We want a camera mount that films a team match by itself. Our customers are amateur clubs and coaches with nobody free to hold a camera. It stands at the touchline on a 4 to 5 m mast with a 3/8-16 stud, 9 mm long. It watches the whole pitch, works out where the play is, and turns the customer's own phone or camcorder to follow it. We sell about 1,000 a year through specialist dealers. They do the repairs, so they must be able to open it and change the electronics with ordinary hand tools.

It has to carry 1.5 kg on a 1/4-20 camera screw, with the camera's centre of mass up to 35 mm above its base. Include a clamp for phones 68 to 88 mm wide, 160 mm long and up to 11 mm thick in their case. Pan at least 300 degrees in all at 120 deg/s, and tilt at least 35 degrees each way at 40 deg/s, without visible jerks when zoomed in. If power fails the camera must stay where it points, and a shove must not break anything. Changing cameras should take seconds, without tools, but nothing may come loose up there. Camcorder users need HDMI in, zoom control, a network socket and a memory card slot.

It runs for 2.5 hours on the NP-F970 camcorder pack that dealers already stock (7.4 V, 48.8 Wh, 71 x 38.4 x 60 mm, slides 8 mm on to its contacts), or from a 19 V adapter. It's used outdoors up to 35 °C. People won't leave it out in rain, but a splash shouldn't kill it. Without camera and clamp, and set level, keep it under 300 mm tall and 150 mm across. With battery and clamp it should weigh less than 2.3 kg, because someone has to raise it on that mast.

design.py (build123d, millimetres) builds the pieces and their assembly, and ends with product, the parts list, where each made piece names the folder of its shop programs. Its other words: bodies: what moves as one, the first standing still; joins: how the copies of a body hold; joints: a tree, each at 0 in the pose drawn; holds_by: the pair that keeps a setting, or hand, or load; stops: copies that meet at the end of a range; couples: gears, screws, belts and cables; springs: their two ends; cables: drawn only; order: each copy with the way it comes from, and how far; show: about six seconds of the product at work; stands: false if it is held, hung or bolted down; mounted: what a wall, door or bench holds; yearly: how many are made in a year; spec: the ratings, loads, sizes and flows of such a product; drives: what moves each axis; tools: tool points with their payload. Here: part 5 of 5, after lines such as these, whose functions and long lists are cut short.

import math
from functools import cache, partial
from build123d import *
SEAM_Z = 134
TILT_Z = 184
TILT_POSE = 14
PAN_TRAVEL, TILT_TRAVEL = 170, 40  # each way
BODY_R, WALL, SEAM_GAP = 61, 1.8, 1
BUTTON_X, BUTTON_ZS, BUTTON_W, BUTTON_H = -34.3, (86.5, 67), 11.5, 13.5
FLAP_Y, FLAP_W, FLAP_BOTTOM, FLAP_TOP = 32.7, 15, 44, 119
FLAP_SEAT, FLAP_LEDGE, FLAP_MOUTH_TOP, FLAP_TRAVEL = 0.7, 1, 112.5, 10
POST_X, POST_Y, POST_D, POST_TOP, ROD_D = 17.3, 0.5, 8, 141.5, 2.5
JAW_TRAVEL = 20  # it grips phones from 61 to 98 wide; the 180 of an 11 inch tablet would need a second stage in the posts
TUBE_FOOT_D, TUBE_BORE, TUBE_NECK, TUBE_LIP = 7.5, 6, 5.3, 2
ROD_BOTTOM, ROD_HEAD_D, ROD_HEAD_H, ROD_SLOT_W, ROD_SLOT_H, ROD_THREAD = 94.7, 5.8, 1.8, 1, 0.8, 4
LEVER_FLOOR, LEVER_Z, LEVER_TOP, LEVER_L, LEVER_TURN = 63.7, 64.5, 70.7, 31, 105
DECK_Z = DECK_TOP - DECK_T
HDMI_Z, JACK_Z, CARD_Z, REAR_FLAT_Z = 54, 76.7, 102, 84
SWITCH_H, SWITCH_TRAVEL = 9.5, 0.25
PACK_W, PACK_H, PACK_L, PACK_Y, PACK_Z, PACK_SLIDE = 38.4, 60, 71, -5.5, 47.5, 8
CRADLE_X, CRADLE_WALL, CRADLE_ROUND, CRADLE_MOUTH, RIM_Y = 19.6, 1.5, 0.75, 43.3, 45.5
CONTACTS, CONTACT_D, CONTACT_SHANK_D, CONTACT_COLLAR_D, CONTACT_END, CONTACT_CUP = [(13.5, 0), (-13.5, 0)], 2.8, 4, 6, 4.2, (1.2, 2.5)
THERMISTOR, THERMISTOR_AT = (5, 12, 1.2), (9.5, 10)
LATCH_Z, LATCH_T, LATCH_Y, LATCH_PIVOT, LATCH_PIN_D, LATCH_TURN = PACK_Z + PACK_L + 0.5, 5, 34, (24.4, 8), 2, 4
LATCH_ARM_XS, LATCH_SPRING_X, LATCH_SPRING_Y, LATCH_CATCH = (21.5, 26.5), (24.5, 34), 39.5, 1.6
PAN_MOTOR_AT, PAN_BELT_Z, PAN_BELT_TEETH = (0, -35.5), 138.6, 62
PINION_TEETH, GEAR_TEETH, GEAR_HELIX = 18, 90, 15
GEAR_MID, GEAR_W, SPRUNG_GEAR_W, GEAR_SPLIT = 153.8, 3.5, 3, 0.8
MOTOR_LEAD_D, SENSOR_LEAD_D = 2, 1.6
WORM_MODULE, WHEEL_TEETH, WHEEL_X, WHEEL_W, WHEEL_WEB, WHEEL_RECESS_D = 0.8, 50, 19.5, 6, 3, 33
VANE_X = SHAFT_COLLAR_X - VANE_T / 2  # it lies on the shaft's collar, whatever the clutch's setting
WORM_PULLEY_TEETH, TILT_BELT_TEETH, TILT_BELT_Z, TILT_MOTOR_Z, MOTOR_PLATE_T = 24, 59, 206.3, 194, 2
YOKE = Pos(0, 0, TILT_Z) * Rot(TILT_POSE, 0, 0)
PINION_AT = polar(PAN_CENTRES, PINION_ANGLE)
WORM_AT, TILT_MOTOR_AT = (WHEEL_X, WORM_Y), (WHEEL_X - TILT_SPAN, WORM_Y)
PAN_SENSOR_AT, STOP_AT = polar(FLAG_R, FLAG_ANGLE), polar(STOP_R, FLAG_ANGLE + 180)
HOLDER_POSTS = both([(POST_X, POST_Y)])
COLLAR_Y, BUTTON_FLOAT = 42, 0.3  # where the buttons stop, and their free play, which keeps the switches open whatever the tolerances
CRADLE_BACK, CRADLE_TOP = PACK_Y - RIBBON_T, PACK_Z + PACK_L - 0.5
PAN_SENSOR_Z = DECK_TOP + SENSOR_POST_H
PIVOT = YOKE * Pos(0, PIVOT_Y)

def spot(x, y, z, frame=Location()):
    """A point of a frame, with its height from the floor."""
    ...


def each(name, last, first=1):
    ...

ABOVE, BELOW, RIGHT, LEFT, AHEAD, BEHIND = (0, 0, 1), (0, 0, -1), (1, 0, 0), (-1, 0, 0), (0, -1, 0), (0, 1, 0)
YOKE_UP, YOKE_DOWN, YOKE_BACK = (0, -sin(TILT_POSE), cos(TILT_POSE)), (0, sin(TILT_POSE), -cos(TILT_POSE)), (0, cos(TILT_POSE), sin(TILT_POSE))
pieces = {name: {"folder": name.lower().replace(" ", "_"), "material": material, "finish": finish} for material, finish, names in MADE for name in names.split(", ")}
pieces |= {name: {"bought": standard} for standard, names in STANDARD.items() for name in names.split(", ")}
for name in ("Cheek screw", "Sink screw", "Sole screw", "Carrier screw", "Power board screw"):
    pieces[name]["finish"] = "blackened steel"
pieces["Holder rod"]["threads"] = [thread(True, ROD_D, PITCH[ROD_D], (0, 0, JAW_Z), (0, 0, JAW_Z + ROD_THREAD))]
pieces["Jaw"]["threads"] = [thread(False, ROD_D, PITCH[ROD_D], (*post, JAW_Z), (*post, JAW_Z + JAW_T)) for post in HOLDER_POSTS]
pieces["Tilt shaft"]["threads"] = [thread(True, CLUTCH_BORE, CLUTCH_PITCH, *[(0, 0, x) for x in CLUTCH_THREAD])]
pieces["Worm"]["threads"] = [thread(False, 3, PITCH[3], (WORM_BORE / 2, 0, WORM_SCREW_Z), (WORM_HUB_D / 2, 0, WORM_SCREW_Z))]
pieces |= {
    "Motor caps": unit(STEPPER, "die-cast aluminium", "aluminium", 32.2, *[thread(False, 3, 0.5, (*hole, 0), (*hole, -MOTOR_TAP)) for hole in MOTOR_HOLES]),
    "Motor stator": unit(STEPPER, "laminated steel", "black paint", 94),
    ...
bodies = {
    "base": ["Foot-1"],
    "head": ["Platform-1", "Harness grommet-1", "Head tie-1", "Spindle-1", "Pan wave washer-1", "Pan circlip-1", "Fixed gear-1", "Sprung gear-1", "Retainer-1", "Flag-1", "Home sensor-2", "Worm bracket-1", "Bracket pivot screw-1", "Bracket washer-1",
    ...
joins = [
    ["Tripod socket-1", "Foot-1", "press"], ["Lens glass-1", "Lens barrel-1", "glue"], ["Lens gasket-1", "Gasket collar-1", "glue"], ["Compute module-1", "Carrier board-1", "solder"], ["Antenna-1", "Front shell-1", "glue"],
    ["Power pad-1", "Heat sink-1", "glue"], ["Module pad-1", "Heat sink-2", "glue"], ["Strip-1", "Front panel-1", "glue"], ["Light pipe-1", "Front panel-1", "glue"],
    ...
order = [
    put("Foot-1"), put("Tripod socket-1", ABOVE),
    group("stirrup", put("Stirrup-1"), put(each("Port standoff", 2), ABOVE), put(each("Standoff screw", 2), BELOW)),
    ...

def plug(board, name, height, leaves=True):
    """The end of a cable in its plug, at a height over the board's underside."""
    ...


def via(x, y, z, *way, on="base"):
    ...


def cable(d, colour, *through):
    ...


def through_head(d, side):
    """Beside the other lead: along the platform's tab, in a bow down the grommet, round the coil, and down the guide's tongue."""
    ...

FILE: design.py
# Rails
#   19 V, 2 A: inlet, fuse and surge diode on the port board; DC lead to the power board, where a diode feeds the charger (8.4 V, 2 A)
#   7.4 V, 4 A: battery, by two leads and a 5 A fuse; diodes pass the higher of the two to the main switch. The charger stops when the thermistor under the pack is below 0 or above 40 C
#   system rail, 7 to 19 V: behind the main switch. The power button closes it, and the controller holds it; a long press or a flat pack makes the controller let go, and under 0.1 mA flows then
#   motor rail, 18 V, 1 A: step-up converter to two TMC2209, each capped at 0.7 A a phase; they are off unless the controller holds their enable line
#     The current follows the load: 0.45 A for steady pan, 0.4 A for tilt at level and 0.7 A at 40 degrees, 0.2 A at rest, where the worm holds
#     At the cap a motor of 3.5 ohms loses 3.5 W, and the one in the dome warms by 39 K if it never stops. The whole draws 15 W in play, and 19.5 W at most
#   5 V, 3 A: step-down converter; link cable to the carrier and its compute module, with the serial line and the power button's line
#   3.3 V, 0.5 A: one regulator on the power board (controller, home sensors, lamp), one on the carrier (camera, card, gauge)
# Loads
#   pan motor: driver U5, four-core lead. Tilt motor: driver U6, four-core lead through the spindle. Both drivers report a stall to the controller
#   home sensors: controller inputs, three-core leads; the tilt sensor's runs through the spindle. Pan looks for its flag at low current, and turns back if it stalls on the padded post
#   zoom jack: LANC line, by a surge diode and a resistor on the rear board, to an open-drain driver and a diode input on the carrier
#   fisheye, and buttons, HDMI, zoom jack and card: flat cables with same-side contacts to the carrier, first pin to last; the fisheye's has one fold. Ethernet: two twisted pairs. Antenna: coaxial lead
cables = [
    cable(2.2, "red", plug("port", "dc", 4.6), via(19, -6, 31, 0.6, -1, 0), via(26, -22, 31, 0.3, -1, 0.1), plug("power", "dc", 4.6, False)),
    cable(1.4, "red", via(*CONTACTS[0], PACK_Z - CONTACT_END + 0.1, 0, 0, -1), via(21, -3, 34.5, 1, -0.5, 0), plug("power", "battery", 4.6, False)),
    cable(1.4, "black", via(*CONTACTS[1], PACK_Z - CONTACT_END + 0.1, 0, 0, -1), via(-7, -3, 35, 1, -0.3, 0), via(22, -8, 35.5, 1, 0, 0), plug("power", "battery", 4.6, False)),
    cable(0.6, "white", via(THERMISTOR_AT[0] - 1, THERMISTOR_AT[1] - THERMISTOR[1] / 2, PACK_Z - 0.4, *AHEAD), via(THERMISTOR_AT[0] - 1, CRADLE_BACK - CRADLE_WALL, PACK_Z - 0.4, *AHEAD), via(15, -11, 39, 1, 0, -0.6),
          via(24, -9, 37, 1, 0.3, 0), plug("power", "battery", 4.6, False)),
    cable(3, "grey", plug("power", "link", 7.6), via(0, -31, 70, -1, 0, 0), plug("carrier", "link", -6, False)),
    cable(2.2, "blue", plug("port", "lan", 4), via(-18, -6, 31, -0.6, -1, 0), via(-25, -21, 31, -0.3, -1, 0.1), plug("carrier", "lan", -2.4, False)),
    cable(0.3, "white", plug("camera", "camera", -1), via(0, -17, 50.5, 0, 1, 0.5), via(-10, -12, 49, -1, 0, -0.5), via(-24, -9, 43, -1, 0, 0), plug("carrier", "camera", -1, False)),
    cable(0.3, "white", plug("rear", "rear", -1), *[via(x, y, REAR_FLAT_Z, 0, way, 0) for x, y, way in ((-23, 23, -1), (-23, -27, -1), (-27.5, -27, 1))], plug("carrier", "rear", -1, False)),
    cable(1.6, "grey", plug("lamp", "lamp", 2.7), via(0, -46, 90, -1, 0.5, 0.3), via(-12, -33, 88, 0, 1, -0.3), via(0, -22, 83, 1, 0, -0.2), via(13, -31, 79, 1, -0.6, -0.1), plug("power", "lamp", 7.6, False)),
    cable(1.1, "black", plug("carrier", "antenna", 3), via(-36, -39, 94, 0, -1, 0), via(-28, -46, 95, 1, -0.2, 0), via(-14, -46, 86, 0, 0, -1), via(-28, -47.5, 78, -1, 0.3, 0), via(-40.3, -40.7, 76, -1, 0.7, -0.3)),
    cable(2, "red", via(PAN_MOTOR_AT[0] + 19, PAN_MOTOR_AT[1], 103.8, 1, 0, 0), plug("power", "pan motor", 4, False)),
    cable(1.6, "grey", via(*PAN_SENSOR_AT, PAN_SENSOR_Z, 0, 0, -1), via(*PAN_SENSOR_AT, DECK_Z, 0, 0, -1), via(-29, 26, 122.5, 0.4, -1, 0), via(-25, -2, 121, 0.2, -1, 0), via(-12, -15.5, 121.5, 1, 0, 0),
          via(22, -14.8, 121.5, 1, 0, 0), via(29, -24, 122.5, 0.1, -1, 0), plug("power", "pan sensor", 4, False)),
    cable(MOTOR_LEAD_D, "red", *[via(TILT_MOTOR_AT[0], y, 170.8, *BEHIND, on="head") for y in (TILT_MOTOR_AT[1] + 19, 33)], via(-12.9, 41, 167.4, 1, 0, -0.5, on="head"), *through_head(MOTOR_LEAD_D, -1),
          via(7.5, -9.7, 112, *RIGHT), via(23, -9.3, 113, *RIGHT), plug("power", "tilt motor", 4, False)),
    cable(SENSOR_LEAD_D, "grey", via(VANE_X, 9.8, 164.2, *BEHIND, on="head"), via(19, 28, 168, -0.6, 1, 0.1, on="head"), via(3, 40, 166.5, -1, 0, -0.4, on="head"), *through_head(SENSOR_LEAD_D, 1),
          via(7, -11.5, 110.5, 1, -0.3, 0), via(19, -12.5, 115, 1, 0, 0.3), via(26.5, -4.5, 115.8, 0.3, 1, 0), plug("power", "tilt sensor", 4, False)),
]

product = {
    "name": "Auto-tracking sports camera mount",
    "yearly": 1000,
    "pieces": pieces,
    "bodies": bodies,
    "joins": joins,
    "joints": [
        {"name": "pan", "type": "hinge", "on": "base", "moves": "head", "at": spot(0, 0, SEAM_Z), "axis": ABOVE, "range": [-PAN_TRAVEL, PAN_TRAVEL]},
        {"name": "tilt", "type": "hinge", "on": "head", "moves": "yoke", "at": spot(0, 0, TILT_Z), "axis": RIGHT, "range": [-TILT_TRAVEL - TILT_POSE, TILT_TRAVEL - TILT_POSE]},
        {"name": "pinion", "type": "hinge", "on": "base", "moves": "pinion", "at": spot(*PINION_AT, GEAR_MID), "axis": ABOVE},
        {"name": "pan rotor", "type": "hinge", "on": "base", "moves": "pan rotor", "at": spot(*PAN_MOTOR_AT, DECK_Z), "axis": ABOVE},
        {"name": "worm", "type": "hinge", "on": "head", "moves": "worm", "at": spot(*WORM_AT, TILT_Z), "axis": ABOVE},
        {"name": "tilt rotor", "type": "hinge", "on": "head", "moves": "tilt rotor", "at": spot(*TILT_MOTOR_AT, TILT_MOTOR_Z), "axis": ABOVE},
        {"name": "lever", "type": "hinge", "on": "yoke", "moves": "lever", "at": spot(0, 0, LEVER_Z, PIVOT), "axis": YOKE_UP, "range": [0, LEVER_TURN], "holds_by": ["Lever wave washer-1", "Lever-1"]},
        {"name": "jaw", "type": "slide", "on": "yoke", "moves": "jaw", "at": spot(0, POST_Y, POST_TOP, YOKE), "axis": YOKE_UP, "range": [0, JAW_TRAVEL]},
        {"name": "latch", "type": "hinge", "on": "base", "moves": "latch", "at": spot(*LATCH_PIVOT, LATCH_Z), "axis": BELOW, "range": [0, LATCH_TURN]},
        # The flap is pulled out to the barb of its tail, and then swings aside on it
        {"name": "flap", "type": "slide", "on": "base", "moves": "flap", "at": spot(-BODY_R, FLAP_Y, FLAP_TOP), "axis": LEFT, "range": [0, FLAP_TRAVEL], "holds_by": ["Port flap-1", "Rear shell-1"]},
        *[{"name": name, "type": "slide", "on": "base", "moves": name, "at": spot(BUTTON_X, COLLAR_Y, z), "axis": AHEAD, "range": [0, SWITCH_TRAVEL]} for name, z in zip(("power button", "record button"), BUTTON_ZS)],
    ],
    "stops": [
        *[{"joint": "lever", "at": end, "between": ["Lever pin-1", "Yoke liner-1"]} for end in (0, LEVER_TURN)],
        {"joint": "jaw", "at": 0, "between": ["Jaw-1", "Phone-1"]}, {"joint": "jaw", "at": JAW_TRAVEL, "between": ["Holder rod-1", "Holder tube-1"]},
        {"joint": "latch", "at": 0, "between": ["Latch-1", "Cradle-1"]}, {"joint": "latch", "at": LATCH_TURN, "between": ["Latch-1", "Rear shell-1"]},
        *[{"joint": "flap", "at": end, "between": ["Port flap-1", "Rear shell-1"]} for end in (0, FLAP_TRAVEL)],
    ],
    "couples": [
        {"follows": "pinion", "drive": "pan", "ratio": -GEAR_TEETH / PINION_TEETH, "between": ["Pinion-1", "Fixed gear-1"]},
        {"follows": "pan rotor", "drive": "pinion", "between": ["Small pulley-1", "Big pulley-1"], "belt": "Pan belt-1"},
        {"follows": "worm", "drive": "tilt", "ratio": WHEEL_TEETH, "between": ["Worm-1", "Worm wheel-1"]},
        {"follows": "tilt rotor", "drive": "worm", "between": ["Small pulley-2", "Worm pulley-1"], "belt": "Tilt belt-1"},
    ],
    "springs": [
        {"copy": "Latch spring-1", "from": ["latch", spot(LATCH_SPRING_X[0], LATCH_SPRING_Y, LATCH_Z + LATCH_T / 2)], "to": ["base", spot(LATCH_SPRING_X[1], LATCH_SPRING_Y, LATCH_Z + LATCH_T / 2)]},
        *[{"copy": copy, "from": ["jaw", spot(*post, ROD_BOTTOM + ROD_HEAD_H, YOKE)], "to": ["yoke", spot(*post, POST_TOP - TUBE_LIP, YOKE)]} for copy, post in zip(each("Holder spring", 2), HOLDER_POSTS)],
    ],
    # Rated is half of the motor's 0.12 N m, peak is what its current holds, 70%. Pan: 15 to 1 at 85%. Tilt: 75 to 1 at 32%, and the worm locks itself; its clutch slips at 3 N m.
    "drives": [
        {"joint": "pan", "by": ["Motor stator-1", "Motor shaft-1"], "rated": 0.75, "peak": 1.05, "speed": 120},
        {"joint": "tilt", "by": ["Motor stator-2", "Motor shaft-2"], "rated": 1.44, "peak": 2, "speed": 40},
    ],
    "tools": [{"on": "Plate-1", "at": spot(0, 0, 115, YOKE), "payload_kg": 1.5}],
    "cables": cables,
    "order": order,
    "show": [
        {"move": {"pan": -70, "tilt": 8}, "seconds": 1.2}, {"move": {"pan": 100, "tilt": -10}, "seconds": 2}, {"move": {"pan": 35, "tilt": -40}, "seconds": 1.2},
        {"move": {"pan": -30, "tilt": 15}, "seconds": 1.5}, {"move": {"pan": 0, "tilt": 0}, "seconds": 0.8},
    ],
    "stands": False,
    "mounted": ["Mast-1"],
    "spec": {"grams": 1785, "volts": 19, "watts": 16, "run_hours": 2.5, "mates": [["Tripod socket-1", "3/8-16"], ["Camera screw-1", "1/4-20"]]},
}
